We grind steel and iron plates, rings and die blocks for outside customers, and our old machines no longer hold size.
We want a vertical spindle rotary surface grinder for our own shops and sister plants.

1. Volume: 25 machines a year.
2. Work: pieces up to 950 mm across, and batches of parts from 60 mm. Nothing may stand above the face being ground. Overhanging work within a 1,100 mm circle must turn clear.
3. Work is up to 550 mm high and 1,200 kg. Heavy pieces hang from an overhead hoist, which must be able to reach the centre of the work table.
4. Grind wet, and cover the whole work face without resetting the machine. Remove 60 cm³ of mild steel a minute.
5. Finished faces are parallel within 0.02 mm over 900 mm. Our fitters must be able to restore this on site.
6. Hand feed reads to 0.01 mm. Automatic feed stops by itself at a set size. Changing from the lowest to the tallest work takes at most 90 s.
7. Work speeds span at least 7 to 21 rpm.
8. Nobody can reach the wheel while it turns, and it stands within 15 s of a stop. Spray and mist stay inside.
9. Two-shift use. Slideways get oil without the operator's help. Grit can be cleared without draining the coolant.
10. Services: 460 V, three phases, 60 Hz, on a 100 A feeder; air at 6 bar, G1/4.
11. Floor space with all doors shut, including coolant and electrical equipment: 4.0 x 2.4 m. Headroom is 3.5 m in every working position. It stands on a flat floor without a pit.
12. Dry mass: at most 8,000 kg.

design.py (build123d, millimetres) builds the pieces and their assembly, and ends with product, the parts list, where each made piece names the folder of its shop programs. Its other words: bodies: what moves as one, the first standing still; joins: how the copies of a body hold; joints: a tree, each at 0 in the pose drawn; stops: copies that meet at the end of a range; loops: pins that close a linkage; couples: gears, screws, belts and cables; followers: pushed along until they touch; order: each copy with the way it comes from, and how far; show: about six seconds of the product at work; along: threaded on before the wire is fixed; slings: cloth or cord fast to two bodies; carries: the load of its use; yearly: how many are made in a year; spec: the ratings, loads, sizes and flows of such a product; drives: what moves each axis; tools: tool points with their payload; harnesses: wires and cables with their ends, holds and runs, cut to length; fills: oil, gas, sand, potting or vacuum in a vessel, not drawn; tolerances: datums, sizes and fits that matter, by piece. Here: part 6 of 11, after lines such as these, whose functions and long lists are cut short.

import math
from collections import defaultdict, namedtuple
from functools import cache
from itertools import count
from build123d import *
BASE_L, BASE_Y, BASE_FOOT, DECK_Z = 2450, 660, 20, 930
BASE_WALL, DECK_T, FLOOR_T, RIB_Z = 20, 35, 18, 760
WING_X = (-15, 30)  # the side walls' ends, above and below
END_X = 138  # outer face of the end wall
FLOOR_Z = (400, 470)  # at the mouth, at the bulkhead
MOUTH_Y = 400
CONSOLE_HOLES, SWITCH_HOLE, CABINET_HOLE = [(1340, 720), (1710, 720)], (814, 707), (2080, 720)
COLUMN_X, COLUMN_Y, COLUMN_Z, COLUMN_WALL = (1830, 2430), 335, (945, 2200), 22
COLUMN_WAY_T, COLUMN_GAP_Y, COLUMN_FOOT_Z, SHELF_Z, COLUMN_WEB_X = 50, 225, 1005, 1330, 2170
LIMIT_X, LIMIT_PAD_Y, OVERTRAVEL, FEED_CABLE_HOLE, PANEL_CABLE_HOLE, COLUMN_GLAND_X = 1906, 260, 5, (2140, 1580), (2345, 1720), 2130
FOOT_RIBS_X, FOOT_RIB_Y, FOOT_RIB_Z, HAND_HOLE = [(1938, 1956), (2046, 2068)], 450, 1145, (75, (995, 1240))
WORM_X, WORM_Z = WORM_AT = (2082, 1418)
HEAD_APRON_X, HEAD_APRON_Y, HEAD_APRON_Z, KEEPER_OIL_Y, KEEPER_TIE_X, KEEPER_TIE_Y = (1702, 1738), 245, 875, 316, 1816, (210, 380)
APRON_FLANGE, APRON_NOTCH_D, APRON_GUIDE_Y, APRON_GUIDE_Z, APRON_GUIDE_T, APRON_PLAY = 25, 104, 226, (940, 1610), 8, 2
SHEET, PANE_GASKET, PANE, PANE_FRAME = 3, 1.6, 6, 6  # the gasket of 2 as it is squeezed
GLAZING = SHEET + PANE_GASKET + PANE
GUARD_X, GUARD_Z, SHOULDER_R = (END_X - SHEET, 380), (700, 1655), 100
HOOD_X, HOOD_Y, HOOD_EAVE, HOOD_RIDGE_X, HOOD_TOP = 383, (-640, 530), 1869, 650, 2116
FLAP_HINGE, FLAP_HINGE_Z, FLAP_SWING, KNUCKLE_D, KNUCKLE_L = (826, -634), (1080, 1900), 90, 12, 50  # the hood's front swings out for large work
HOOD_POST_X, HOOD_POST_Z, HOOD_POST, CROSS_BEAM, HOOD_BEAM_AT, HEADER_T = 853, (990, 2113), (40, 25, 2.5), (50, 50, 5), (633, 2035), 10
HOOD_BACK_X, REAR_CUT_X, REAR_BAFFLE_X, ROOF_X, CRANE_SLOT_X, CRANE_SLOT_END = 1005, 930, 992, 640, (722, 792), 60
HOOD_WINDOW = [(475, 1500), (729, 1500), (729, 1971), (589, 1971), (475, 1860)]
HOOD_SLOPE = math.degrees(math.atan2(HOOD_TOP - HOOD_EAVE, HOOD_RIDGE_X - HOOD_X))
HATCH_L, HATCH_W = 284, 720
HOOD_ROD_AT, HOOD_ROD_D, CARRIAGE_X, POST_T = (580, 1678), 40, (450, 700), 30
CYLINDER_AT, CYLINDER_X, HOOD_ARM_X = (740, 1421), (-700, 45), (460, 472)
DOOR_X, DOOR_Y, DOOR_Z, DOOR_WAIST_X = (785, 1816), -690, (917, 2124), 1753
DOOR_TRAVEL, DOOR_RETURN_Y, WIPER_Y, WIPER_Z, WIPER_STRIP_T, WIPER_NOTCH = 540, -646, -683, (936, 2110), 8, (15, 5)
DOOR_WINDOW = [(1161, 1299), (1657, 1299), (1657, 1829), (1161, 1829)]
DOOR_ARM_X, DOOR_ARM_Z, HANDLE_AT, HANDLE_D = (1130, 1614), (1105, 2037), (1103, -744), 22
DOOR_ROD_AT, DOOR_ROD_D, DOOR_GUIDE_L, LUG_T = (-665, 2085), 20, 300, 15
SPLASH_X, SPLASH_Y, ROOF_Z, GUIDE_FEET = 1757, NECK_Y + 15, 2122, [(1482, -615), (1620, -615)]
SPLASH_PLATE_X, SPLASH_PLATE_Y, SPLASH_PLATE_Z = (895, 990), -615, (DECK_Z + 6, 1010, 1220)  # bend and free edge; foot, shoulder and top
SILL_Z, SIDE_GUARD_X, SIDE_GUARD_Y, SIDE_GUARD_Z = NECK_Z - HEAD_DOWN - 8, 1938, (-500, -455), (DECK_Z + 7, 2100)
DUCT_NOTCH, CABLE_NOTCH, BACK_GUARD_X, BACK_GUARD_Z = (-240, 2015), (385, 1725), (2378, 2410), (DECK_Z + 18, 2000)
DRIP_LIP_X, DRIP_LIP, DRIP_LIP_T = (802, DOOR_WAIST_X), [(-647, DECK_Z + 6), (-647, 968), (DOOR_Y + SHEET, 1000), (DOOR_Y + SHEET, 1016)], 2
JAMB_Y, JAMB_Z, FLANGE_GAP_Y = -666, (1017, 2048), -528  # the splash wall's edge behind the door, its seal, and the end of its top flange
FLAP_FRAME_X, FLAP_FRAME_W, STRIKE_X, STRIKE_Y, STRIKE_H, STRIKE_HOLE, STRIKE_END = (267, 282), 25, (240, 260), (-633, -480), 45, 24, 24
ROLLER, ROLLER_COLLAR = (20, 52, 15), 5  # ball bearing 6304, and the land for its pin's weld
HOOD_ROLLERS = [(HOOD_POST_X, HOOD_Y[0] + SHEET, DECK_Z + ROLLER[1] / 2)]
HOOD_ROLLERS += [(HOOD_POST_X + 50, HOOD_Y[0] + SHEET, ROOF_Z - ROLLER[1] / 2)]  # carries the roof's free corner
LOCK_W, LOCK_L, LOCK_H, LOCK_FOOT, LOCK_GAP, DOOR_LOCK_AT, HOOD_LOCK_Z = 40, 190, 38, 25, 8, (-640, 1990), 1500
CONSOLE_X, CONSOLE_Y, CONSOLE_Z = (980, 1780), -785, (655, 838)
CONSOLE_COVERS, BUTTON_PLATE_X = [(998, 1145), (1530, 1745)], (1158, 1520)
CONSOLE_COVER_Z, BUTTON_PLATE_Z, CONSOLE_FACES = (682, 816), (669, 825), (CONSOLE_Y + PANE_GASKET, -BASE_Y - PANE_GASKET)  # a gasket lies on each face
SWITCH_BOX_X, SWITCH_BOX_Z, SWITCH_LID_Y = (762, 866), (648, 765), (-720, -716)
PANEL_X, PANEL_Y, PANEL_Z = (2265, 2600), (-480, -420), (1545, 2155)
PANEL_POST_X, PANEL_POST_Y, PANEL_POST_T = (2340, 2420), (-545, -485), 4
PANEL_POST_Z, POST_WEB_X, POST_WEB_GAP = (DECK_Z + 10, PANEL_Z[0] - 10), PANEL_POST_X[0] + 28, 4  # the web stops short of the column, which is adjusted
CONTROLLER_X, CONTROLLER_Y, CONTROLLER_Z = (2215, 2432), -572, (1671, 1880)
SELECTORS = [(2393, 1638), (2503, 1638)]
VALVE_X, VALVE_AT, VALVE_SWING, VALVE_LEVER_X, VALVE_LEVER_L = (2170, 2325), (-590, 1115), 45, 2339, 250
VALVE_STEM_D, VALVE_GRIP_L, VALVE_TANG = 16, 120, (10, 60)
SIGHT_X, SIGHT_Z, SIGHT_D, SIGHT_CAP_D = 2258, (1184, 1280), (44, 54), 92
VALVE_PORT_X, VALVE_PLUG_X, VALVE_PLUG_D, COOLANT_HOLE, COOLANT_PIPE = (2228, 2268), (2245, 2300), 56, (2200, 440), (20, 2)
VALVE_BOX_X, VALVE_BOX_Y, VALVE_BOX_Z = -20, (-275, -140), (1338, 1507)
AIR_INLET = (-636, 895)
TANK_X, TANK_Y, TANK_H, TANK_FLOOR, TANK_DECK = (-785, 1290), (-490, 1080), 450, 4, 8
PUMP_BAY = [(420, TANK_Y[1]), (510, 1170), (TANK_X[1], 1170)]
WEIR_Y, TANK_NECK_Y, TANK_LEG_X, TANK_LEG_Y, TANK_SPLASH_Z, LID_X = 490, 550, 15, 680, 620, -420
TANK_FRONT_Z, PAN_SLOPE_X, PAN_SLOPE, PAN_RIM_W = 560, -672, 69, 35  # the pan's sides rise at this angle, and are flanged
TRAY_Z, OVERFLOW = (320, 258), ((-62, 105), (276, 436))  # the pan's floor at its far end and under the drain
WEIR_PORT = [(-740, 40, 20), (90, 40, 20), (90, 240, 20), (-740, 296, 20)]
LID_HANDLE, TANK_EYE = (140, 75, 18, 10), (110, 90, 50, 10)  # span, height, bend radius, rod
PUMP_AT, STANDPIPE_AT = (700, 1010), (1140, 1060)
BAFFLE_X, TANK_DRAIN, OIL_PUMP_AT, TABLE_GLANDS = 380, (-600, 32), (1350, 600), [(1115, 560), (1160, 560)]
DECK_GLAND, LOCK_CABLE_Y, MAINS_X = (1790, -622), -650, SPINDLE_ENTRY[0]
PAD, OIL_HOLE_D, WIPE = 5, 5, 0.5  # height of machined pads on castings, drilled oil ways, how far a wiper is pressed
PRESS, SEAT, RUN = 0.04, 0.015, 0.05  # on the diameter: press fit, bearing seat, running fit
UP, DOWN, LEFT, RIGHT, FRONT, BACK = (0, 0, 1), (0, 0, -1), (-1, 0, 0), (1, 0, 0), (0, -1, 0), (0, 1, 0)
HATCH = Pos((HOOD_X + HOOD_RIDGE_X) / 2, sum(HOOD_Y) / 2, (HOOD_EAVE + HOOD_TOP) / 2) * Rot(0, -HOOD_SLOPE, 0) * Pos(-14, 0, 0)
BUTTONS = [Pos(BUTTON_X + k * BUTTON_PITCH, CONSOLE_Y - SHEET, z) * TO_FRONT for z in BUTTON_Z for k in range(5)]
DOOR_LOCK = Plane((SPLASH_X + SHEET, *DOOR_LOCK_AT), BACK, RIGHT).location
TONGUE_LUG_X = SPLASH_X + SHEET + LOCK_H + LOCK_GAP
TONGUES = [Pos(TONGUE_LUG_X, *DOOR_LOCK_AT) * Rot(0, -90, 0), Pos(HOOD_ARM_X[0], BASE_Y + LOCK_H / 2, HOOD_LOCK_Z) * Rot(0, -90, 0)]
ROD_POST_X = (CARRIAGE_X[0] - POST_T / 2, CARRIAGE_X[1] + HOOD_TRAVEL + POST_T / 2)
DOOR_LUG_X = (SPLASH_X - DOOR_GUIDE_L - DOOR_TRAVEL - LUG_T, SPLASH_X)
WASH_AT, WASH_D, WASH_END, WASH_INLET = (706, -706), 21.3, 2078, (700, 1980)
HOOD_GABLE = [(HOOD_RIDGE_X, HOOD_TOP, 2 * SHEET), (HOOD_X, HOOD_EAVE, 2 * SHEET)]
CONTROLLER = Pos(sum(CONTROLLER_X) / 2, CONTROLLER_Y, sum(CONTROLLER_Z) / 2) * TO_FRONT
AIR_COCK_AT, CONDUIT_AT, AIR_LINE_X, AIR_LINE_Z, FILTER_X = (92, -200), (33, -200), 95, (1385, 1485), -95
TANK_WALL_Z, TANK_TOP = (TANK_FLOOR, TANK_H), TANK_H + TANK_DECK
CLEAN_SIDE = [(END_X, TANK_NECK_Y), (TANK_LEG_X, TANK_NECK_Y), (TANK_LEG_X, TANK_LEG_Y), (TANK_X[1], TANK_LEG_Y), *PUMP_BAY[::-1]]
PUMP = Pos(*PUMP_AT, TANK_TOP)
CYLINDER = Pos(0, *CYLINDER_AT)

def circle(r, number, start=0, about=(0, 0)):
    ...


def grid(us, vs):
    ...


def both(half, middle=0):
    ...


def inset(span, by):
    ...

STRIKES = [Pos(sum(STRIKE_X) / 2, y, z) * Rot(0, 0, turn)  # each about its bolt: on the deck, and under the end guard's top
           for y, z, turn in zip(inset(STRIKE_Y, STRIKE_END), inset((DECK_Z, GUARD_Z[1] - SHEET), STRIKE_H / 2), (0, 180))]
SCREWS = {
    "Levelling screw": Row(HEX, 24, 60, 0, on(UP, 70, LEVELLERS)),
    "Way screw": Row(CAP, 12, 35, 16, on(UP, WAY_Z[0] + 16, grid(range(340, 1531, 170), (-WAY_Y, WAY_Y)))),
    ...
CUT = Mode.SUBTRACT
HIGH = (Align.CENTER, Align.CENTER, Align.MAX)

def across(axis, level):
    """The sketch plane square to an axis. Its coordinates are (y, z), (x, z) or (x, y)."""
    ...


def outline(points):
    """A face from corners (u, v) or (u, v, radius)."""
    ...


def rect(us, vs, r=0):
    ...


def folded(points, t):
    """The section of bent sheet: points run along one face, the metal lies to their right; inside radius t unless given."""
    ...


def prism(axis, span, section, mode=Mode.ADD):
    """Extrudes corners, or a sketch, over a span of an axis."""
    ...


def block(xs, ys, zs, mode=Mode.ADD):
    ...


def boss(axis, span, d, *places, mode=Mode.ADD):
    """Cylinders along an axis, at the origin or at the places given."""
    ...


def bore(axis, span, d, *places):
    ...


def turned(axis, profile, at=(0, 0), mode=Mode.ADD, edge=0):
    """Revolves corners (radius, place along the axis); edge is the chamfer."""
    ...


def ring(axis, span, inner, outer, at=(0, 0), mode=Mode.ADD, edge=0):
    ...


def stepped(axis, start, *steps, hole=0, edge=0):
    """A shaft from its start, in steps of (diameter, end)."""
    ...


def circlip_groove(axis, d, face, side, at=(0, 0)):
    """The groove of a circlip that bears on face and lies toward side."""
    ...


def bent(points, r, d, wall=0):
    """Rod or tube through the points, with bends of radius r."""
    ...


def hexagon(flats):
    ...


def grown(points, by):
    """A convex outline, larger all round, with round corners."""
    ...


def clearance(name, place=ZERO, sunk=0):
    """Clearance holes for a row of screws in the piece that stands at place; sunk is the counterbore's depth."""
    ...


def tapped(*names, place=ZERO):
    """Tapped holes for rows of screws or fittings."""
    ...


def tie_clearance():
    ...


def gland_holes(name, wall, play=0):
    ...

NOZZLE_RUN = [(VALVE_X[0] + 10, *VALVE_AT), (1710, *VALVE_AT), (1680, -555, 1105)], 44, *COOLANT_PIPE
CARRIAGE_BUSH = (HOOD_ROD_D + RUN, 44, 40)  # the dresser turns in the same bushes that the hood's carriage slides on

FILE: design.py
def make_splash_wall():  # stands before the column's ways; the head's neck sinks to just above its sill
    around, face = (1700, 1800), (SPLASH_X, SPLASH_X + SHEET)
    with BuildPart() as wall:
        prism("Y", (JAMB_Y, BASE_Y - SHEET), folded([(around[1], DECK_Z), (SPLASH_X, DECK_Z), (SPLASH_X, ROOF_Z - SHEET), (1718, ROOF_Z - SHEET)], SHEET))
        prism("X", around, [(-SPLASH_Y, SILL_Z, 20), (SPLASH_Y, SILL_Z, 20), (SPLASH_Y, CABLE_NOTCH[1], 10), (*CABLE_NOTCH, 20), (CABLE_NOTCH[0], ROOF_Z + 20),
                            (DUCT_NOTCH[0], ROOF_Z + 20), (*DUCT_NOTCH, 10), (-SPLASH_Y, DUCT_NOTCH[1], 10)], CUT)
        block(around, (DOOR_Y, -645), (2050, ROOF_Z), CUT)  # for the door's rod
        block(around, (FLANGE_GAP_Y, DUCT_NOTCH[0]), (ROOF_Z - 4 * SHEET, ROOF_Z), CUT)  # the head is lowered past it with its dresser
        block(face, (FLANGE_GAP_Y + SHEET, DUCT_NOTCH[0]), (ROOF_Z - 4 * SHEET, ROOF_Z))
        lip_y, lip_z = DRIP_LIP[1][0] + DRIP_LIP_T + 3, DRIP_LIP[1][1] + 8
        prism("X", around, [(DOOR_Y, DECK_Z), (lip_y, DECK_Z), (lip_y, lip_z, 4), (DOOR_Y, DRIP_LIP[2][1] + 14)], CUT)  # for its drip lip and roller
        block((DECK_GLAND[0] - 14, around[1]), (DOOR_Y, DECK_GLAND[1] + 14), (DECK_Z, DECK_Z + SHEET), CUT)  # for the lock cable's gland
        for zs in ((DECK_Z, DECK_Z + 8), (ROOF_Z - 8, ROOF_Z)):  # clears the rear guard's flanges
            block(around, (616, BASE_Y), zs, CUT)
        bore("X", face, COOLANT_PIPE[0] + 0.5, VALVE_AT)
        for name in ("Guard foot screw", "Roof screw", "Lock screw", "Door guide screw", "Side guard screw"):
            clearance(name)
        tie_clearance()
    return wall.part


def make_apron_guide():  # stiffens the cut-out's edge, and keeps the head's apron off the bulkhead
    face, (foot, top) = HEAD_APRON_X[1] + APRON_PLAY, APRON_GUIDE_Z
    with BuildPart() as guide:
        prism("Y", both(APRON_GUIDE_T / 2), [(SPLASH_X, foot), (SPLASH_X, top), (face + 8, top), (face, top - 40, 20), (face, foot + 40, 20), (face + 8, foot)])
    return guide.part


JAMB_SEAL = [(SPLASH_X + x, y) for x, y in ((-24, DOOR_Y + SHEET), (-8, DOOR_Y + SHEET), (-8, DOOR_Y + 2 * SHEET), (SHEET, JAMB_Y + WIPE), (1, JAMB_Y + WIPE),
                                            (-12, DOOR_Y + 2 * SHEET), (-24, DOOR_Y + 2 * SHEET))]


def make_jamb_seal():  # goes with the door; when that is shut, its lip lies on the splash wall's edge
    with BuildPart() as seal:
        prism("Z", JAMB_Z, JAMB_SEAL)
    return seal.part


def make_side_guard():  # shuts the gap between splash wall and column on the operator's side, down to the deck
    (edge, side), knee = SIDE_GUARD_Y, COLUMN_FOOT_Z + 32
    with BuildPart() as guard:
        prism("Z", SIDE_GUARD_Z, folded([(SPLASH_X + SHEET, edge), (SPLASH_X + SHEET, side), (SIDE_GUARD_X, side), (SIDE_GUARD_X, -COLUMN_Y - 3)], SHEET))
        prism("X", both(4, SIDE_GUARD_X), [(edge, DECK_Z), (edge, knee), (-FOOT_RIB_Y, knee), (-COLUMN_Y, FOOT_RIB_Z + 7), (-COLUMN_Y, DECK_Z)], CUT)  # the column's foot fills this
        clearance("Side guard screw")
    return guard.part


def make_back_guard():  # shuts the way to the head between column and cabinet; its slots let air to the rapid motor
    face, edge = BACK_GUARD_X
    with BuildPart() as guard:
        prism("Z", BACK_GUARD_Z, folded([(edge, COLUMN_Y), (face, COLUMN_Y), (face, BASE_Y - 5), (edge - 10, BASE_Y - 5)], SHEET))
        with BuildSketch(across("X", face)) as slots:
            with Locations(((COLUMN_Y + BASE_Y) / 2, WORM_Z)), GridLocations(20, 0, 11, 1):
                SlotOverall(240, 8, rotation=90)
        extrude(slots.sketch, SHEET, mode=CUT)
        clearance("Back guard screw")
    return guard.part


def make_flap_strike():  # a bolt that misses its hole meets its face, and the hood can't shut or lock
    with BuildPart() as strike:
        block(both((STRIKE_X[1] - STRIKE_X[0]) / 2), (-STRIKE_END, STRIKE_Y[1] - STRIKE_Y[0] - STRIKE_END), both(STRIKE_H / 2))
        bore("X", both(STRIKE_H), STRIKE_HOLE)
        clearance("Strike screw", STRIKES[0])
    return strike.part


def make_roof():  # a hoist's chain runs along its slot to the chuck's centre
    with BuildPart() as roof:
        prism("Z", (ROOF_Z, ROOF_Z + SHEET), [(ROOF_X, HOOD_Y[0]), (1400, HOOD_Y[0]), (1400, -684), (SPLASH_X, -684), (SPLASH_X, -290), (1075, -290, 285),
                                              (1075, 340, 285), (SPLASH_X, 340), (SPLASH_X, BASE_Y), (ROOF_X, BASE_Y)])
        prism("Z", (ROOF_Z, ROOF_Z + SHEET), rect(CRANE_SLOT_X, (DOOR_Y, CRANE_SLOT_END), 30), CUT)
        clearance("Roof screw")
        clearance("Door guide screw")
    return roof.part


SLOT_LIP_X = (CRANE_SLOT_X[0] - 4, CRANE_SLOT_X[1] + 30)
ROOF_BEAM_AT = (SLOT_LIP_X[1] + 4 + CROSS_BEAM[0] / 2, 120, ROOF_Z + SHEET + CROSS_BEAM[1] / 2)


def make_slot_lip():  # a rubber lip, which the chain pushes aside
    with BuildPart() as lip:
        prism("Z", (ROOF_Z + SHEET, ROOF_Z + 2 * SHEET), rect(SLOT_LIP_X, (HOOD_Y[0], CRANE_SLOT_END + 10), 4))
    return lip.part


def make_roof_stiffener():
    z = ROOF_Z + SHEET
    with BuildPart() as angle:
        prism("X", (ROOF_BEAM_AT[0] + CROSS_BEAM[0] / 2, 1710), [(-420, z), (-380, z), (-380, z + 40), (-384, z + 40), (-384, z + 4), (-420, z + 4)])
    return angle.part


WASH_Z = ROOF_Z + SHEET + WASH_D / 2
WASH_RUN = [(WASH_AT[0], *WASH_INLET), (WASH_AT[0], WASH_INLET[0], WASH_Z), (*WASH_AT, WASH_Z), (*WASH_AT, WASH_END)], 36, WASH_D, 2.6


def make_wash_pipe():
    with BuildPart() as pipe:
        bent(*WASH_RUN)
    return pipe.part


def make_wash_inlet():
    with BuildPart() as tail:
        stepped("Z", -40, (10, -4), hole=6, edge=0.6)
        prism("Z", (-4, 16), hexagon(27))
        bore("Z", (-4, 0), 6)
        bore("Z", (0, 16), WASH_D)
    return tail.part


def make_guard_lock():
    """About its head, which takes a tongue from the front or from the side."""
    with BuildPart() as lock:
        prism("Z", (0, LOCK_H), rect(both(LOCK_W / 2), (LOCK_W / 2 - LOCK_L, LOCK_W / 2), 3))
        block(both(2), both(8.5), (14, LOCK_H), CUT)
        block((-LOCK_W / 2, 4), both(8.5), both(2, LOCK_H / 2), CUT)
        boss("Y", both(14, LOCK_W / 2 - LOCK_L), 12, (0, LOCK_H / 2))  # M12 plug
        clearance("Lock screw", DOOR_LOCK, sunk=LOCK_H - LOCK_FOOT)
    return lock.part


def make_tongue():
    with BuildPart() as tongue:
        prism("Z", (0, 3), rect(both(24), both(7), 3))
        prism("Y", both(1.5), [(-8, 3), (8, 3), (8, 30, 4), (-8, 30, 4)])
        prism("Y", both(1.5), rect(both(4), (18, 25), 1), CUT)
        clearance("Tongue screw", TONGUES[0])
    return tongue.part


def make_hose_coupler():
    with BuildPart() as coupler:
        stepped("Z", -68, (32, -30), (26, -22), (32, -10), (26, -4), hole=12)
        prism("Z", (-4, 16), hexagon(32))
        bore("Z", (-4, 0), 12)
        bore("Z", (0, 16), WASH_D)
    return coupler.part


# ======== Hood ========
def make_hood_front():
    """Hinged on the hood's post. As the hood shuts, two bolts on its frame run into fixed strikes."""
    face, edge = (HOOD_Y[0], HOOD_Y[0] + SHEET), FLAP_HINGE[0] - KNUCKLE_D / 2 - 0.5
    with BuildPart() as panel:
        prism("Y", face, [(150, DECK_Z + 6), (edge, DECK_Z + 6), (edge, HOOD_TOP), *HOOD_GABLE, (HOOD_X, 1646), (150, 1646, 88)])
        prism("Y", face, [(*p, 4) for p in HOOD_WINDOW], CUT)
        clearance("Hood window screw")
    return panel.part


def make_flap_frame():
    """Stiffens the hood front's free edge. Its arm carries the upper bolt so far in that it still meets its strike with the front 12 degrees ajar."""
    face, (low, high), pad = HOOD_Y[0] + SHEET, [at.position for at in STRIKES], 14
    edge = face + FLAP_FRAME_W
    with BuildPart() as frame:
        prism("X", FLAP_FRAME_X, [(face, low.Z - pad), (low.Y + pad, low.Z - pad, 6), (low.Y + pad, low.Z + pad, 6), (edge, low.Z + pad, 6),
                                  (edge, high.Z - pad, 20), (high.Y + pad, high.Z - pad, 6), (high.Y + pad, high.Z + pad, 6), (face, high.Z + pad)])
    return frame.part


HOOD_POST_AT, STILE_X = (HOOD_POST_X, HOOD_Y[0] + SHEET + HOOD_POST[1] / 2), both(HOOD_POST[0] / 2, HOOD_POST_X)
HEADER_Y = (HOOD_Y[0] + SHEET, HOOD_Y[0] + SHEET + HEADER_T)
HOOD_BEAM_Y = (HEADER_Y[1], HOOD_Y[1] - SHEET)


def box_tube(axis, span, at, wide, high, wall):
    with BuildPart() as tube:
        for by, mode in ((0, Mode.ADD), (wall, CUT)):
            prism(axis, span, rect(both(wide / 2 - by, at[0]), both(high / 2 - by, at[1]), 1.5 * wall - by), mode)
    return tube.part

def make_hood_post():
    return box_tube("Z", HOOD_POST_Z, HOOD_POST_AT, *HOOD_POST)


def make_cross_beam():  # one takes the overhang of the hood's hinged front to the carriage, one stiffens the roof beside its slot
    return box_tube("Y", HOOD_BEAM_Y, (0, 0), *CROSS_BEAM)


def make_hood_header():  # joins post, beam and sloping roof
    foot, slope = HOOD_BEAM_AT[1] - 30, math.radians(HOOD_SLOPE)
    under_roof = lambda z: (HOOD_RIDGE_X + SHEET / math.sin(slope) - (HOOD_TOP - z) / math.tan(slope), z)
    with BuildPart() as header:
        prism("Y", HEADER_Y, [(STILE_X[0], foot), (STILE_X[0], HOOD_POST_Z[1]), under_roof(HOOD_POST_Z[1]), under_roof(foot + 15), (under_roof(foot + 15)[0], foot)])
    return header.part


def make_hood_stile():
    """Lies on the post's face and carries both rollers. Its foot slants in behind the door as a splash plate, which turns the spray from their joint."""
    (left, right), (x, _, z), face = STILE_X, HOOD_ROLLERS[1], HOOD_Y[0]
    (knee, edge), (foot, shoulder, top) = SPLASH_PLATE_X, SPLASH_PLATE_Z
    slant = Vector(edge - knee, SPLASH_PLATE_Y - face)
    with BuildPart() as stile:
        prism("Z", (foot, top), folded([(edge, SPLASH_PLATE_Y), (knee, face), (right, face)], SHEET))
        corner = outline([(10, top), (slant.length, shoulder), (slant.length + 10, shoulder), (slant.length + 10, top)])
        extrude(Plane((knee, face, 0), slant, slant.cross(Vector(UP))) * corner, 2 * SHEET, both=True, mode=CUT)
        prism("Y", (face, face + SHEET), [(left, foot, 3), (right, foot), (right, z - 70, 20), (x + 20, z - 20, 20), (x + 20, HOOD_TOP, 10), (left, HOOD_TOP, 3)])
    return stile.part


def make_flap_hinge_pin():
    """The lower half of a weld-on hinge; a dog on its face ends the swing, and the pin's head keeps the eye on."""
    r = KNUCKLE_D / 2
    with BuildPart() as pin:
        stepped("Z", -KNUCKLE_L, (KNUCKLE_D, 0), (7, KNUCKLE_L + 0.3), (KNUCKLE_D - 1, KNUCKLE_L + 3))
        revolve(Plane.XZ * outline(rect((0, r), (0, 4))), Axis.Z, 90)
        block((0, STILE_X[0] - FLAP_HINGE[0]), (-3, r), (-KNUCKLE_L, 0))
    return pin.part


def make_flap_hinge_eye():
    r = KNUCKLE_D / 2
    with BuildPart() as eye:
        boss("Z", (0, KNUCKLE_L), KNUCKLE_D)
        block((-26, 0), (SHEET - r, 1), (4, KNUCKLE_L))
        bore("Z", (0, KNUCKLE_L), 7.1)
        block((0, r), both(r), (0, 4.2), CUT)
    return eye.part


def make_hood_back():
    with BuildPart() as panel:
        prism("Y", (HOOD_Y[1] - SHEET, HOOD_Y[1]), [(HOOD_X, 1600), (HOOD_BACK_X, 1600), (HOOD_BACK_X, HOOD_TOP), *HOOD_GABLE])
        clearance("Carriage screw")
    return panel.part


def make_hood_roof():
    with BuildPart() as roof:
        prism("Y", inset(HOOD_Y, SHEET), folded([(HOOD_X, GUARD_Z[1] + 3), (HOOD_X, HOOD_EAVE), (HOOD_RIDGE_X, HOOD_TOP)], SHEET))
        extrude(HATCH * outline(rect(both(HATCH_L / 2 - 30), both(HATCH_W / 2 - 35), 15)), 5, both=True, mode=CUT)
        clearance("Hatch screw")
    return roof.part


def make_hatch():
    with BuildPart() as hatch:
        prism("Z", (0, SHEET), rect(both(HATCH_L / 2), both(HATCH_W / 2), 5))
        clearance("Hatch screw", HATCH)
    return hatch.part


def make_hood_wiper():
    with BuildPart() as wiper:
        block((HOOD_X - 6, HOOD_X), inset(HOOD_Y, SHEET), (GUARD_Z[1] - WIPE, GUARD_Z[1] + 22))
    return wiper.part


def make_pane(window, panel_y, row):
    with BuildPart() as pane:
        prism("Y", (panel_y + GLAZING - PANE, panel_y + GLAZING), grown(window, 30))
        clearance(row)
    return pane.part


def make_pane_gasket(window, panel_y, row):
    face = both(1, panel_y + SHEET + PANE_GASKET / 2)
    with BuildPart() as gasket:
        prism("Y", face, grown(window, 30))
        prism("Y", face, grown(window, 3), CUT)
        clearance(row)
    return gasket.part


def make_pane_frame(window, panel_y, row):
    face = (panel_y + GLAZING, panel_y + GLAZING + PANE_FRAME)
    with BuildPart() as frame:
        prism("Y", face, grown(window, 30))
        prism("Y", face, grown(window, 3), CUT)
        tapped(row)
    return frame.part


def make_hood_pane():
    return make_pane(HOOD_WINDOW, HOOD_Y[0], "Hood window screw")


def make_hood_gasket():
    return make_pane_gasket(HOOD_WINDOW, HOOD_Y[0], "Hood window screw")


def make_hood_pane_frame():
    return make_pane_frame(HOOD_WINDOW, HOOD_Y[0], "Hood window screw")


def make_roller_pin():  # two more are the hood front's bolts
    with BuildPart() as pin:
        stepped("Z", 0, (25, ROLLER_COLLAR), (ROLLER[0] + SEAT, ROLLER_COLLAR + ROLLER[2] + 3.5), edge=0.4)
        circlip_groove("Z", ROLLER[0], ROLLER_COLLAR + ROLLER[2], 1)
    return pin.part


def make_hood_rod():
    with BuildPart() as bar:
        boss("X", (223, ROD_POST_X[1] + POST_T / 2), HOOD_ROD_D, HOOD_ROD_AT)
        chamfer(bar.edges().filter_by(GeomType.CIRCLE), 1.5)
    return bar.part


ROD_POST = [(BASE_Y - SHEET, 1595), (BASE_Y - SHEET, 1655), (605, 1708, 10), (550, 1708, 15), (550, 1645, 15), (610, 1595)]


def make_rod_post():
    with BuildPart() as post:
        prism("X", both(POST_T / 2), ROD_POST)
        bore("X", both(POST_T / 2), HOOD_ROD_D, HOOD_ROD_AT)
        tapped("Rod post screw", "Hood rod screw", place=Pos(ROD_POST_X[0], 0, 0))
    return post.part


CARRIAGE_BUSH_X = (CARRIAGE_X[0], CARRIAGE_X[1] - CARRIAGE_BUSH[2])


def make_hood_carriage():
    with BuildPart() as carriage:
        block(CARRIAGE_X, (HOOD_Y[1], HOOD_ROD_AT[0] + 30), both(30, HOOD_ROD_AT[1]))
        bore("X", CARRIAGE_X, HOOD_ROD_D + 2, HOOD_ROD_AT)
        for x in CARRIAGE_BUSH_X:
            bore("X", (x, x + CARRIAGE_BUSH[2]), CARRIAGE_BUSH[1], HOOD_ROD_AT)
        tapped("Carriage screw")
    return carriage.part


def make_hood_arm():
    y, z = CYLINDER_AT
    root = HOOD_ROD_AT[0] + 30
    ear = [(y - 22, HOOD_LOCK_Z + 28, 8), (BASE_Y + 8, HOOD_LOCK_Z + 28, 8), (BASE_Y + 8, HOOD_LOCK_Z - 28, 8), (y - 22, HOOD_LOCK_Z - 28, 8)]
    with BuildPart() as arm:
        prism("X", HOOD_ARM_X, [(root, 1662), (y - 22, 1662, 20), *ear, (y - 22, z - 22, 10), (y + 22, z - 22, 10), (y + 22, 1706, 40), (root, 1706)])
        bore("X", HOOD_ARM_X, 10, CYLINDER_AT)  # M10x1.25
        bore("X", HOOD_ARM_X, SCREWS["Tongue screw"].d, *[tuple(seat.position)[1:] for seat in SCREWS["Tongue screw"].seats[2:]])  # M5
    return arm.part


def make_cylinder_bracket():
    x = CYLINDER_X[1]
    with BuildPart() as bracket:
        prism("Z", (1346, 1535), folded([(250, BASE_Y), (x, BASE_Y, 9), (x, 790)], 6))
        bore("X", (x, x + 6), 22.3, CYLINDER_AT)  # nose of an ISO 6432 cylinder, bore 25
        bore("Y", (BASE_Y, BASE_Y + 6), 12.5, *grid([AIR_LINE_X], AIR_LINE_Z))
        tapped("Cylinder bracket screw")
    return bracket.part


def make_cylinder_barrel():
    tail, nose = CYLINDER_X
    with BuildPart() as barrel:
        stepped("X", tail, (34, tail + 40), (30, nose - 35), (34, nose), (22, nose + 22))
        prism("X", (nose - 42, nose), rect((-17, 22), both(17), 5))  # both ports; the barrel's double wall feeds the far end
        tapped("Cylinder fitting", place=CYLINDER)
        bore("X", (tail + 20, nose - 25), 25.1)
        bore("X", (nose - 25, nose + 22), 12.1)
    return barrel.part


def make_cylinder_rod():
    with BuildPart() as rod:
        stepped("X", -470, (25, -450), (12, HOOD_ARM_X[0]), (10, HOOD_ARM_X[1] + 10))
    return rod.part


# ======== Door ========
def make_door():
    left, right = DOOR_X
    face = (DOOR_Y, DOOR_Y + SHEET)
    with BuildPart() as door:
        prism("Z", DOOR_Z, folded([(right, DOOR_Y), (left, DOOR_Y), (left, DOOR_RETURN_Y)], SHEET))
        prism("Y", face, [(DOOR_WAIST_X, DOOR_Z[0]), (right, DOOR_Z[0]), (right, 1583), (DOOR_WAIST_X, 1512)], CUT)
        block((left, left + SHEET), (-665, DOOR_RETURN_Y), (DOOR_Z[0], DECK_Z + 5), CUT)  # clears the base's rim
        block((left, left + SHEET), (DOOR_Y + 2 * SHEET, DOOR_RETURN_Y), (ROOF_Z - 4, DOOR_Z[1]), CUT)  # and the roof
        prism("Y", face, [(*p, 4) for p in DOOR_WINDOW], CUT)
        clearance("Door window screw")
        clearance("Wiper screw")
    return door.part


def make_drip_lip():  # leads what runs down the door over rollers and rail, into the base's gutter
    with BuildPart() as lip:
        prism("X", DRIP_LIP_X, folded(DRIP_LIP, DRIP_LIP_T))
    return lip.part


def make_door_pane():
    return make_pane(DOOR_WINDOW, DOOR_Y, "Door window screw")


def make_door_gasket():
    return make_pane_gasket(DOOR_WINDOW, DOOR_Y, "Door window screw")


def make_door_pane_frame():
    return make_pane_frame(DOOR_WINDOW, DOOR_Y, "Door window screw")


def door_plate(xs, zs, t=SHEET, r=8):
    with BuildPart() as plate:
        prism("Y", (DOOR_Y - t, DOOR_Y), rect(xs, zs, r))
    return plate.part


def make_door_stile():
    return door_plate((792, 848), (937, 2116), r=2)


def make_upper_door_pad():
    return door_plate((1150, 1622), (1955, 2116))


def make_lower_door_pad():
    return door_plate((1150, 1628), (945, 1184))


def make_door_sign():
    return door_plate((1508, 1813), (1885, 1942), t=1.5, r=2)


def make_door_arm():
    with BuildPart() as arm:
        prism("X", DOOR_ARM_X, rect((DOOR_Y - SHEET - 30, DOOR_Y - SHEET), both(20), 2))
    return arm.part


def make_handle_block():
    with BuildPart() as foot:
        prism("Z", both(25), rect((1082, DOOR_ARM_X[0]), (HANDLE_AT[1] + 4, DOOR_Y), 3))
        bore("Z", both(25), HANDLE_D, HANDLE_AT)
    return foot.part


def make_door_handle():
    with BuildPart() as bar:
        boss("Z", inset(DOOR_ARM_Z, -28), HANDLE_D, HANDLE_AT)
        chamfer(bar.edges().filter_by(GeomType.CIRCLE), 1.5)
    return bar.part


def make_door_grip():
    with BuildPart() as grip:
        boss("X", (DOOR_ARM_X[1], 1745), 20, (DOOR_Y - 20, DOOR_ARM_Z[0]))
        chamfer(grip.edges().sort_by(Axis.X)[-1], 1.5)
    return grip.part


def make_door_wiper():
    x = DOOR_X[0] + SHEET
    with BuildPart() as wiper:
        block((x, x + 4), (WIPER_Y, HOOD_Y[0] + WIPE), WIPER_Z)
        for z in sorted({round(seat.position.Z) for seat in SCREWS["Hood window screw"].seats}):  # the screws' heads pass these notches
            prism("X", (x, x + 4), rect(both(WIPER_NOTCH[1], HOOD_Y[0]), both(WIPER_NOTCH[0] / 2, z), 2), CUT)
        clearance("Wiper screw")
    return wiper.part


def make_wiper_strip():
    x = DOOR_X[0] + SHEET + 4
    with BuildPart() as strip:
        block((x, x + WIPER_STRIP_T), (WIPER_Y, -659), WIPER_Z)
        tapped("Wiper screw")
    return strip.part


def make_door_rod():
    with BuildPart() as bar:
        boss("X", (DOOR_LUG_X[0], DOOR_LUG_X[1] + LUG_T), DOOR_ROD_D, DOOR_ROD_AT)
        chamfer(bar.edges().filter_by(GeomType.CIRCLE), 1)
    return bar.part


LUG_BORE = DOOR_ROD_D + 0.5  # takes up what the welding jig leaves


def make_door_lug():
    y, z = DOOR_ROD_AT
    with BuildPart() as lug:
        prism("X", (0, LUG_T), [(DOOR_Y + SHEET, z - 18), (y + 17, z - 18, 12), (y + 17, z + 18, 12), (DOOR_Y + SHEET, z + 18)])
        bore("X", (0, LUG_T), LUG_BORE, DOOR_ROD_AT)
        tapped("Door rod screw", place=Pos(DOOR_LUG_X[0], 0, 0))
    return lug.part


def make_tongue_lug():
    y, z = DOOR_LOCK_AT
    with BuildPart() as lug:
        prism("X", (TONGUE_LUG_X, TONGUE_LUG_X + 8), [(DOOR_Y + SHEET, z - 28), (y + 12, z - 28, 6), (y + 12, z + 28, 6), (DOOR_Y + SHEET, z + 28)])
        tapped("Tongue screw")
    return lug.part


DOOR_GUIDE_X, DOOR_GUIDE_Y, DOOR_BUSH = (SPLASH_X - DOOR_GUIDE_L, SPLASH_X), (WIPER_Y, -634, -596), (DOOR_ROD_D + RUN, 23, 30)


def make_door_guide():
    front, web, back = DOOR_GUIDE_Y
    with BuildPart() as guide:
        block(DOOR_GUIDE_X, (front, back), both(20, DOOR_ROD_AT[1]))
        prism("Z", both(20, DOOR_ROD_AT[1]), rect(inset(DOOR_GUIDE_X, DOOR_BUSH[2]), (front - 20, web), 12), CUT)  # leaves an eye at each end
        block((DOOR_GUIDE_X[0], GUIDE_FEET[1][0] + 25), (web, back), (DOOR_ROD_AT[1], ROOF_Z))
        bore("X", DOOR_GUIDE_X, DOOR_BUSH[1], DOOR_ROD_AT)
        tapped("Door guide screw")
    return guide.part


# ======== Controls ========
CONSOLE_WINDOWS = [*[rect(inset(xs, 18), inset(CONSOLE_COVER_Z, 18), 10) for xs in CONSOLE_COVERS], rect(inset(BUTTON_PLATE_X, 16), (688, 810), 10)]


def console_casting():
    front, back = CONSOLE_FACES
    with BuildPart() as console:
        block(CONSOLE_X, CONSOLE_FACES, CONSOLE_Z)
        fillet(console.edges().filter_by(lambda edge: edge.center().Y < back - 1), 12)
        block(inset(CONSOLE_X, 9), (front + 10, back - 8), inset(CONSOLE_Z, 9), CUT)
        for window in CONSOLE_WINDOWS:
            prism("Y", (front, front + 10), window, CUT)
        prism("X", BUTTON_PLATE_X, [(front + 14, 829), (CONSOLE_Y - 26, 829), (CONSOLE_Y - 26, 835), (front + 14, 841)])  # drip visor
        bore("Y", (back - 8, back), 56, *CONSOLE_HOLES)
    return console.part


def make_console_gasket():  # between console and base
    face = both(1, CONSOLE_FACES[1] + PANE_GASKET / 2)
    with BuildPart() as gasket:
        prism("Y", face, rect(inset(CONSOLE_X, 1), inset(CONSOLE_Z, 1), 12))
        bore("Y", face, 56, *CONSOLE_HOLES)
        clearance("Console screw", Pos(0, -0.5, 0))
    return gasket.part


def make_plate_gasket():  # one sheet under the console's three plates
    face, (low, high), (left, right) = both(1, CONSOLE_Y + PANE_GASKET / 2), CONSOLE_COVER_Z, BUTTON_PLATE_X
    with BuildPart() as gasket:
        prism("Y", face, rect((CONSOLE_COVERS[0][0], CONSOLE_COVERS[1][1]), (low, high), 5))
        prism("Y", face, rect((left, right), BUTTON_PLATE_Z, 5))
        for window in CONSOLE_WINDOWS:
            prism("Y", face, window, CUT)
        clearance("Console plate screw", Pos(0, -0.5, 0))
    return gasket.part


def make_console():
    with BuildPart() as console:
        add(console_casting())
        clearance("Console screw")
        tapped("Console plate screw")
    return console.part


def console_plate(xs, zs):
    with BuildPart() as plate:
        prism("Y", (CONSOLE_Y - SHEET, CONSOLE_Y), rect(xs, zs, 5))
        clearance("Console plate screw")
        with Locations(*BUTTONS):
            Cylinder(30.5 / 2, 10, mode=CUT)  # for 30 mm devices
    return plate.part


def make_left_console_cover():
    return console_plate(CONSOLE_COVERS[0], CONSOLE_COVER_Z)


def make_right_console_cover():
    return console_plate(CONSOLE_COVERS[1], CONSOLE_COVER_Z)


def make_button_plate():
    return console_plate(BUTTON_PLATE_X, BUTTON_PLATE_Z)


@cache
def make_button_body():
    """A 30 mm operator: bezel on the panel at z = 0, contact block behind."""
    with BuildPart() as body:
        stepped("Z", -18, (30, 0), (38, 15))
        bore("Z", (2, 15), 30)
        bore("Z", (2, 5.1), 34)
        block(both(4), both(4), (-6, 2), CUT)
        block(both(10), both(10), (-58, -18))
    return body.part


@cache
def make_button_cap(top):
    with BuildPart() as cap:
        turned("Z", [(0, 2), (16.9, 2), (16.9, 5), (14.9, 5), (14.9, top, 2), (0, top)])
    return cap.part


@cache
def make_mushroom():
    with BuildPart() as cap:
        turned("Z", [(0, 2), (16.9, 2), (16.9, 5), (14.9, 5), (14.9, 22), (23, 22), (23, 34, 8), (0, 38)])
    return cap.part


def make_selector_knob():
    with BuildPart() as knob:
        stepped("Z", 2, (33.8, 5), (29.8, 16), (50, 24))
        block(both(3.98), both(3.98), (-6, 2))
        prism("Z", (24, 40), rect(both(26), both(6), 4))
    return knob.part


def make_switch_box():
    with BuildPart() as box:
        prism("Y", (SWITCH_LID_Y[1], -BASE_Y), rect(SWITCH_BOX_X, SWITCH_BOX_Z, 10))
        prism("Y", (SWITCH_LID_Y[1], -BASE_Y - 5), rect(inset(SWITCH_BOX_X, 6), inset(SWITCH_BOX_Z, 6), 30), CUT)
        bore("Y", (-BASE_Y - 5, -BASE_Y), 32, SWITCH_HOLE)
        clearance("Switch box screw")
        tapped("Switch lid screw")
    return box.part


def make_switch_lid():
    with BuildPart() as lid:
        prism("Y", SWITCH_LID_Y, rect(SWITCH_BOX_X, SWITCH_BOX_Z, 10))
        prism("X", both(15, sum(SWITCH_BOX_X) / 2), [(SWITCH_LID_Y[0], 678), (SWITCH_LID_Y[0] - 16, 684, 3), (SWITCH_LID_Y[0] - 8, 730, 3), (SWITCH_LID_Y[0], 734)])  # rocker
        clearance("Switch lid screw")
    return lid.part


def make_panel_post():
    with BuildPart() as post:
        prism("Z", PANEL_POST_Z, rect(PANEL_POST_X, PANEL_POST_Y, 8))
        prism("Z", PANEL_POST_Z, rect(inset(PANEL_POST_X, PANEL_POST_T), inset(PANEL_POST_Y, PANEL_POST_T), 4), CUT)
        clearance("Valve screw", sunk=PANEL_POST_Y[1] - PANEL_POST_Y[0])  # their heads pass the rear wall
    return post.part


def make_post_web():  # stiffens the post, and shuts the gap between it and the column
    with BuildPart() as web:
        prism("X", (POST_WEB_X, POST_WEB_X + PANEL_POST_T), rect((PANEL_POST_Y[1], -COLUMN_Y - POST_WEB_GAP), PANEL_POST_Z))
    return web.part


def make_post_foot():
    with BuildPart() as foot:
        prism("Z", (DECK_Z, DECK_Z + 10), rect((2290, 2428), (-588, -442), 10))
        bore("Z", (DECK_Z, DECK_Z + 10), 44, (sum(PANEL_POST_X) / 2, sum(PANEL_POST_Y) / 2))
        clearance("Panel post screw")
    return foot.part


def make_post_head():
    with BuildPart() as plate:
        prism("Z", (PANEL_Z[0] - 10, PANEL_Z[0]), rect(inset(PANEL_POST_X, -6), (PANEL_POST_Y[0] - 6, PANEL_Y[1]), 8))
    return plate.part


def make_control_panel():
    (left, right), (front, back) = PANEL_X, PANEL_Y
    with BuildPart() as panel:
        prism("Z", inset(PANEL_Z, SHEET), folded([(right - 28, back), (right, back), (right, front), (left, front), (left, back), (left + 28, back)], SHEET))
        bore("Y", (front, front + SHEET), 30.5, *SELECTORS, PANEL_CABLE_HOLE)
        clearance("Controller screw")
        clearance("Panel back screw")
    return panel.part


def make_panel_end():
    with BuildPart() as end:
        prism("Z", (0, SHEET), rect(PANEL_X, PANEL_Y, 2 * SHEET))
    return end.part


def make_panel_back():
    with BuildPart() as back:
        prism("Y", (PANEL_Y[1], PANEL_Y[1] + 2), rect(inset(PANEL_X, 4), inset(PANEL_Z, 4), 4))
        gland_holes("Panel gland", 2, 0.5)
        clearance("Panel back screw")
    return back.part


def make_controller_case():
    with BuildPart() as case:
        prism("Y", (CONTROLLER_Y + 25, PANEL_Y[0]), rect(inset(CONTROLLER_X, 3), inset(CONTROLLER_Z, 3), 6))
        prism("Y", (CONTROLLER_Y, CONTROLLER_Y + 25), rect(CONTROLLER_X, CONTROLLER_Z, 8))
        prism("Y", (CONTROLLER_Y - 1, CONTROLLER_Y), rect(inset(CONTROLLER_X, 12), inset(CONTROLLER_Z, 10), 6))
        with BuildPart(mode=Mode.PRIVATE) as keypad:  # display, knob and four keys
            prism("Z", (-3, 3), rect(both(59), both(14, 72), 1))
            boss("Z", (-3, 17), 38, (-10, 25))
            for x, y in grid(both(28), [-28]) + grid(both(64), [-56]):
                prism("Z", (-3, 6), rect(both(15, x), both(10, y), 2))
        add(CONTROLLER * keypad.part)
        tapped("Controller screw")
    return case.part


@cache
def make_valve_body():
    y, z = VALVE_AT
    with BuildPart() as valve:
        turned("X", [(0, VALVE_X[0]), (26, VALVE_X[0]), (26, 2200), (42, 2215, 8), (42, 2315, 8), (22, VALVE_X[1]), (0, VALVE_X[1])], VALVE_AT)
        block((2270, 2372), (y + 25, PANEL_POST_Y[0]), both(36, z))
        boss("Z", (z, SIGHT_Z[0]), 62, (SIGHT_X, y))  # bonnet
        for foot, top in ((SIGHT_Z[0] - 20, SIGHT_Z[0]), (SIGHT_Z[1], SIGHT_Z[1] + 14)):  # flange and cap of the flow sight
            turned("Z", [(0, foot), (SIGHT_CAP_D / 2, foot, 3), (SIGHT_CAP_D / 2, top, 3), (0, top)], (SIGHT_X, y))
        ring("Z", SIGHT_Z, *SIGHT_D, (SIGHT_X, y))  # its glass
        for at in circle(SIGHT_CAP_D / 2 - 10, 4, 45, (SIGHT_X, y)):  # tie bolts
            boss("Z", SIGHT_Z, 8, at)
            for level in (SIGHT_Z[0] - 26, SIGHT_Z[0], SIGHT_Z[1] + 14):
                prism("Z", (level, level + 6), Pos(at) * outline(hexagon(11)))
        prism("X", (VALVE_X[0] + 6, VALVE_X[0] + 28), Pos(y, z) * outline(hexagon(60)))  # union nut
        boss("Y", (y - 48, y), 50, (VALVE_PORT_X[1], z))
        prism("Y", (y - 60, y - 48), Pos(VALVE_PORT_X[1], z) * outline(hexagon(27)))  # cleaning plug
        boss("Z", (z - 58, z), 44, (VALVE_PORT_X[1], y))  # inlet, G1
        boss("Y", (y, y + 48), 36, (VALVE_PORT_X[0], z))  # outlet, G3/4
        prism("X", (VALVE_X[0] - 16, VALVE_X[0]), Pos(y, z) * outline(hexagon(32)))  # outlet with a compression end, ISO 8434-1
        bore("X", (VALVE_X[0] - 16, NOZZLE_RUN[0][0][0]), COOLANT_PIPE[0], VALVE_AT)
        tapped("Supply tail", "Branch tail")
        prism("Z", (z - 58, z), rect(both(15, VALVE_PORT_X[1]), both(9.5, y), 8), CUT)
        bore("Y", (y, y + 48), 19, (VALVE_PORT_X[0], z))
        bore("X", (VALVE_X[0], VALVE_PLUG_X[0]), 19, VALVE_AT)
        bore("X", (2212, VALVE_PLUG_X[0]), 40, VALVE_AT)
        bore("Z", (z, SIGHT_Z[0]), 6, (VALVE_PLUG_X[0] - 5, y))
        bore("X", VALVE_PLUG_X, VALVE_PLUG_D, VALVE_AT)
        bore("X", (VALVE_PLUG_X[1], VALVE_X[1]), 16.1, VALVE_AT)
        for angle, side in ((0, 1), (VALVE_SWING, -1)):  # the lever's stops
            with Locations(Pos(0, y, z) * Rot(angle, 0, 0)):
                block((2305, 2338), (side * 8, side * 16), (24, 34))
        tapped("Valve screw")
    return valve.part


def make_valve_lever():
    y, z = VALVE_AT
    with BuildPart() as lever:
        boss("X", inset(VALVE_PLUG_X, RUN), VALVE_PLUG_D - RUN, VALVE_AT)  # hollow plug, shut while the lever is upright
        bore("X", (VALVE_PLUG_X[0], VALVE_PLUG_X[1] - 10), 40, VALVE_AT)
        with Locations(Pos(VALVE_PORT_X[1], y, z) * Rot(-VALVE_SWING, 0, 0)):
            Box(30, 19, VALVE_PLUG_D, align=HIGH, mode=CUT)
        boss("X", (VALVE_PLUG_X[1] - 1, VALVE_X[1] + 1), 16, VALVE_AT)
        boss("X", (VALVE_X[1] + 0.1, 2352), 40, VALVE_AT)
        prism("X", (2352, 2362), Pos(y, z) * outline(hexagon(22)))
        block(both(9, VALVE_LEVER_X), both(VALVE_STEM_D / 2, y), (z, z + 44))
        boss("Z", (z + 44, z + 62), 26, (VALVE_LEVER_X, y))  # socket of the stem
        boss("Z", (z + 62, z + VALVE_LEVER_L), VALVE_STEM_D, (VALVE_LEVER_X, y))
        boss("Z", (z + VALVE_LEVER_L, z + VALVE_LEVER_L + VALVE_TANG[1]), VALVE_TANG[0], (VALVE_LEVER_X, y))
    return lever.part


def make_valve_grip():
    at, foot = (VALVE_LEVER_X, VALVE_AT[0]), VALVE_AT[1] + VALVE_LEVER_L
    with BuildPart() as grip:
        turned("Z", [(0, foot), (14, foot, 2), (17, foot + VALVE_GRIP_L / 3, 200), (14, foot + VALVE_GRIP_L, 6), (0, foot + VALVE_GRIP_L)], at)
        bore("Z", (foot, foot + VALVE_TANG[1] + 2), VALVE_TANG[0], at)
    return grip.part


def make_valve_box():
    with BuildPart() as box:
        prism("X", (VALVE_BOX_X + 8, GUARD_X[0]), rect(VALVE_BOX_Y, VALVE_BOX_Z, 4))
        prism("X", (VALVE_BOX_X, VALVE_BOX_X + 8), rect(inset(VALVE_BOX_Y, -2), inset(VALVE_BOX_Z, -2), 5))  # lid
        block((VALVE_BOX_X - 6, VALVE_BOX_X), both(18, sum(VALVE_BOX_Y) / 2), (1390, 1480))
        boss("Z", (VALVE_BOX_Z[1], VALVE_BOX_Z[1] + 22), 30, (50, -200))  # silencer
        bore("Z", (VALVE_BOX_Z[0], VALVE_BOX_Z[0] + 13), 13.16, AIR_COCK_AT)  # G1/4
        bore("Z", (VALVE_BOX_Z[0], VALVE_BOX_Z[0] + 13), 20, CONDUIT_AT)  # M20x1.5
        bore("Y", (VALVE_BOX_Y[1] - 16, VALVE_BOX_Y[1]), 12, *[(AIR_LINE_X, z) for z in AIR_LINE_Z])
        bore("Z", (VALVE_BOX_Z[0], AIR_LINE_Z[0] + 4), 8, AIR_COCK_AT)
        bore("Y", (AIR_COCK_AT[1] - 4, VALVE_BOX_Y[1]), 10, (AIR_LINE_X, AIR_LINE_Z[0]))
        tapped("Valve box screw")
    return box.part


def make_air_cock():
    with BuildPart() as cock:
        stepped("Z", -118, (20, -100), (15, -92), (22, -78), (18, 0), (13.16, 11))
        prism("Z", (-70, -22), hexagon(34))
        bore("Z", (-118, -100), 12)
        bore("Z", (-100, 11), 8)
    return cock.part


def air_pipe_run():
    x, y = AIR_COCK_AT
    return [(x, y, VALVE_BOX_Z[0] - 100), (x, y, 1060), (x - 15, y, 900), (x - 15, y, 640), (FILTER_X, AIR_INLET[0], 700), (FILTER_X, AIR_INLET[0], 856)], 36, 12, 1


def make_air_pipe():
    with BuildPart() as pipe:
        bent(*air_pipe_run())
    return pipe.part


AIR_LINE_Y = (VALVE_BOX_Y[1] - 16, BASE_Y + 25)


def make_air_union():
    with BuildPart() as union:
        stepped("Z", 0, (16, 12), (14, 24), edge=0.6)
        prism("Z", (-14, 0), hexagon(22))
        bore("Z", (-14, 0), 12)
        bore("Z", (0, 24), 6)
    return union.part


def make_air_line():
    with BuildPart() as line:
        ring("Y", AIR_LINE_Y, 10, 12)
    return line.part


def make_air_filter():
    y, z = AIR_INLET
    with BuildPart() as unit:
        turned("Z", [(6, 856), (6, 840), (14, 840), (14, 872), (20, 876), (20, 912), (17, 912), (17, 962), (19, 962), (19, 1025, 8), (0, 1025), (0, 856)], (FILTER_X, y))
        turned("X", [(0, FILTER_X), (12, FILTER_X), (12, -58), (18, -58), (18, -42), (12, -42), (12, WING_X[0]), (8, WING_X[0]), (8, WING_X[0] + 20), (0, WING_X[0] + 20)], AIR_INLET)
        boss("X", (FILTER_X - 22, FILTER_X), 24, AIR_INLET)
        bore("X", (FILTER_X - 22, FILTER_X - 6), 13.16, AIR_INLET)  # G1/4 for the shop's air
        bore("X", (FILTER_X - 6, FILTER_X + 6), 11, AIR_INLET)
        bore("Z", (856, z), 8, (FILTER_X, y))
    return unit.part


# ======== Coolant tank and mist extractor ========
def make_tank_floor():
    with BuildPart() as floor:
        prism("Z", (0, TANK_FLOOR), [(TANK_X[0], TANK_Y[0]), (END_X, TANK_Y[0]), *CLEAN_SIDE, (TANK_X[0], TANK_Y[1])])
    return floor.part


PAN_X, PAN_Y = (TANK_X[0] + SHEET, END_X - SHEET), (TANK_Y[0] + SHEET, WEIR_Y - SHEET)


def pan_side(y, inward, top):
    """A side of the settling pan, with its outer face at y; its top and its sloping edge are flanged inward."""
    bend = 2 * SHEET
    toe = Vector(PAN_SLOPE_X + bend, y, TANK_H)
    knee = toe + Vector(1 / math.tan(math.radians(PAN_SLOPE)), 0, 1) * (top - bend - TANK_H)
    head = Vector(PAN_X[1], y, knee.Z)
    prism("Y", sorted((y, y + inward * SHEET)), [(PAN_X[0], TANK_FLOOR), (PAN_X[1], TANK_FLOOR), *[(p.X, p.Z) for p in (head, knee, toe)], (PAN_X[0], TANK_H)])
    flange = outline([(inward * u, *rest) for u, *rest in folded([(0, -SHEET), (0, bend), (PAN_RIM_W, bend)], SHEET)])
    for start, finish, short in ((toe, knee, 15), (knee, head, 1)):
        edge = finish - start
        extrude(Plane(start, BACK, edge).offset(short) * flange, edge.length - short - 1, edge.normalized())


def make_tank_front():
    with BuildPart() as wall:
        pan_side(TANK_Y[0], 1, TANK_FRONT_Z)
    return wall.part


def make_tank_weir():
    with BuildPart() as wall:
        pan_side(WEIR_Y, -1, TANK_SPLASH_Z)
        prism("Y", (PAN_Y[1], WEIR_Y), rect(*OVERFLOW, 8), CUT)  # to the clean side
        prism("Y", (PAN_Y[1], WEIR_Y), WEIR_PORT, CUT)  # the room under the pan belongs to the clean side
    return wall.part


def make_pan_floor():
    """Grit settles on it, and is raked up its slope and out over its lip."""
    wall, lip = PAN_X[0] + 2 * SHEET, TANK_H + SHEET
    with BuildPart() as floor:
        prism("Y", PAN_Y, folded([(PAN_X[0] - PAN_RIM_W, lip), (wall, lip), (wall, TRAY_Z[0]), (PAN_X[1] - 0.3, TRAY_Z[1])], SHEET))
    return floor.part


def make_tank_outer_wall():
    (left, right), (front, back) = TANK_X, TANK_Y
    with BuildPart() as wall:
        prism("Z", TANK_WALL_Z, folded([(left, front), (left, back), *PUMP_BAY, (right, TANK_LEG_Y)], SHEET))
        block((-410, 140), (back - SHEET, back), (TANK_H, 530))  # splash board
        bore("Y", (back - SHEET, back), 30, TANK_DRAIN)
    return wall.part


def make_tank_inner_wall():
    with BuildPart() as wall:
        prism("Z", TANK_WALL_Z, folded([(TANK_X[1] - SHEET, TANK_LEG_Y), (TANK_LEG_X, TANK_LEG_Y), (TANK_LEG_X, TANK_NECK_Y), (END_X, TANK_NECK_Y),
                                        (END_X, TANK_Y[0])], SHEET))
        block((END_X - SHEET, END_X), both(MOUTH_Y + 5), (FLOOR_Z[0] - FLOOR_T - 4, TANK_H), CUT)  # under the drain lip
        clearance("Tank screw")
    return wall.part


def make_tank_baffle():  # keeps what has settled from the pump
    front, back = TANK_LEG_Y + SHEET, TANK_Y[1] - SHEET
    with BuildPart() as baffle:
        prism("X", (BAFFLE_X, BAFFLE_X + SHEET), [(front + 15, TANK_FLOOR), (back - 15, TANK_FLOOR), (back, TANK_FLOOR + 15), (back, 220), (front, 220), (front, TANK_FLOOR + 15)])
    return baffle.part

def make_tank_deck():
    face = (TANK_H, TANK_TOP)
    with BuildPart() as deck:
        prism("Z", face, [(LID_X, WEIR_Y), (END_X, WEIR_Y), *CLEAN_SIDE, (145, TANK_Y[1]), (145, TANK_Y[1] - SHEET), (LID_X, TANK_Y[1] - SHEET)])
        bore("Z", face, 140, PUMP_AT)
        bore("Z", face, 20, STANDPIPE_AT)  # drains the standpipe, and lets little air by
        tapped("Pump screw", "Standpipe screw")
    return deck.part


def make_tank_lid():
    low, high = TANK_H + SHEET, TANK_TOP + SHEET
    with BuildPart() as lid:
        prism("Y", (WEIR_Y + 1, TANK_Y[1] - SHEET - 1), folded([(TANK_X[0], low), (LID_X - 18, low), (LID_X - 4, high), (LID_X + 25, high)], SHEET))  # joggled on to the deck
    return lid.part


def bow(span, high, r, d):
    """Corners, bend radius and rod size of a U."""
    return [(-span / 2, 0, 0), (-span / 2, 0, high), (span / 2, 0, high), (span / 2, 0, 0)], r, d


def make_lid_handle():
    with BuildPart() as handle:
        bent(*bow(*LID_HANDLE))
    return handle.part


def make_tank_eye():
    with BuildPart() as eye:
        bent(*bow(*TANK_EYE))
    return eye.part


def make_pump():
    with BuildPart() as pump:
        turned("Z", [(0, -350), (68, -350), (68, -294), (35, -294), (35, 0), (90, 0), (90, 10), (50, 10), (50, 74), (78, 74), (78, 290, 8), (0, 290)])
        block(both(32), (-114, -70), (150, 214))
        boss("X", (0, 95), 52, (0, 37))
        bore("X", (80, 95), 41.91, (0, 37))  # G1 1/4
        bore("X", (0, 80), 32, (0, 37))
        bore("Z", (-350, 55), 36)
        clearance("Pump screw", PUMP)
    return pump.part
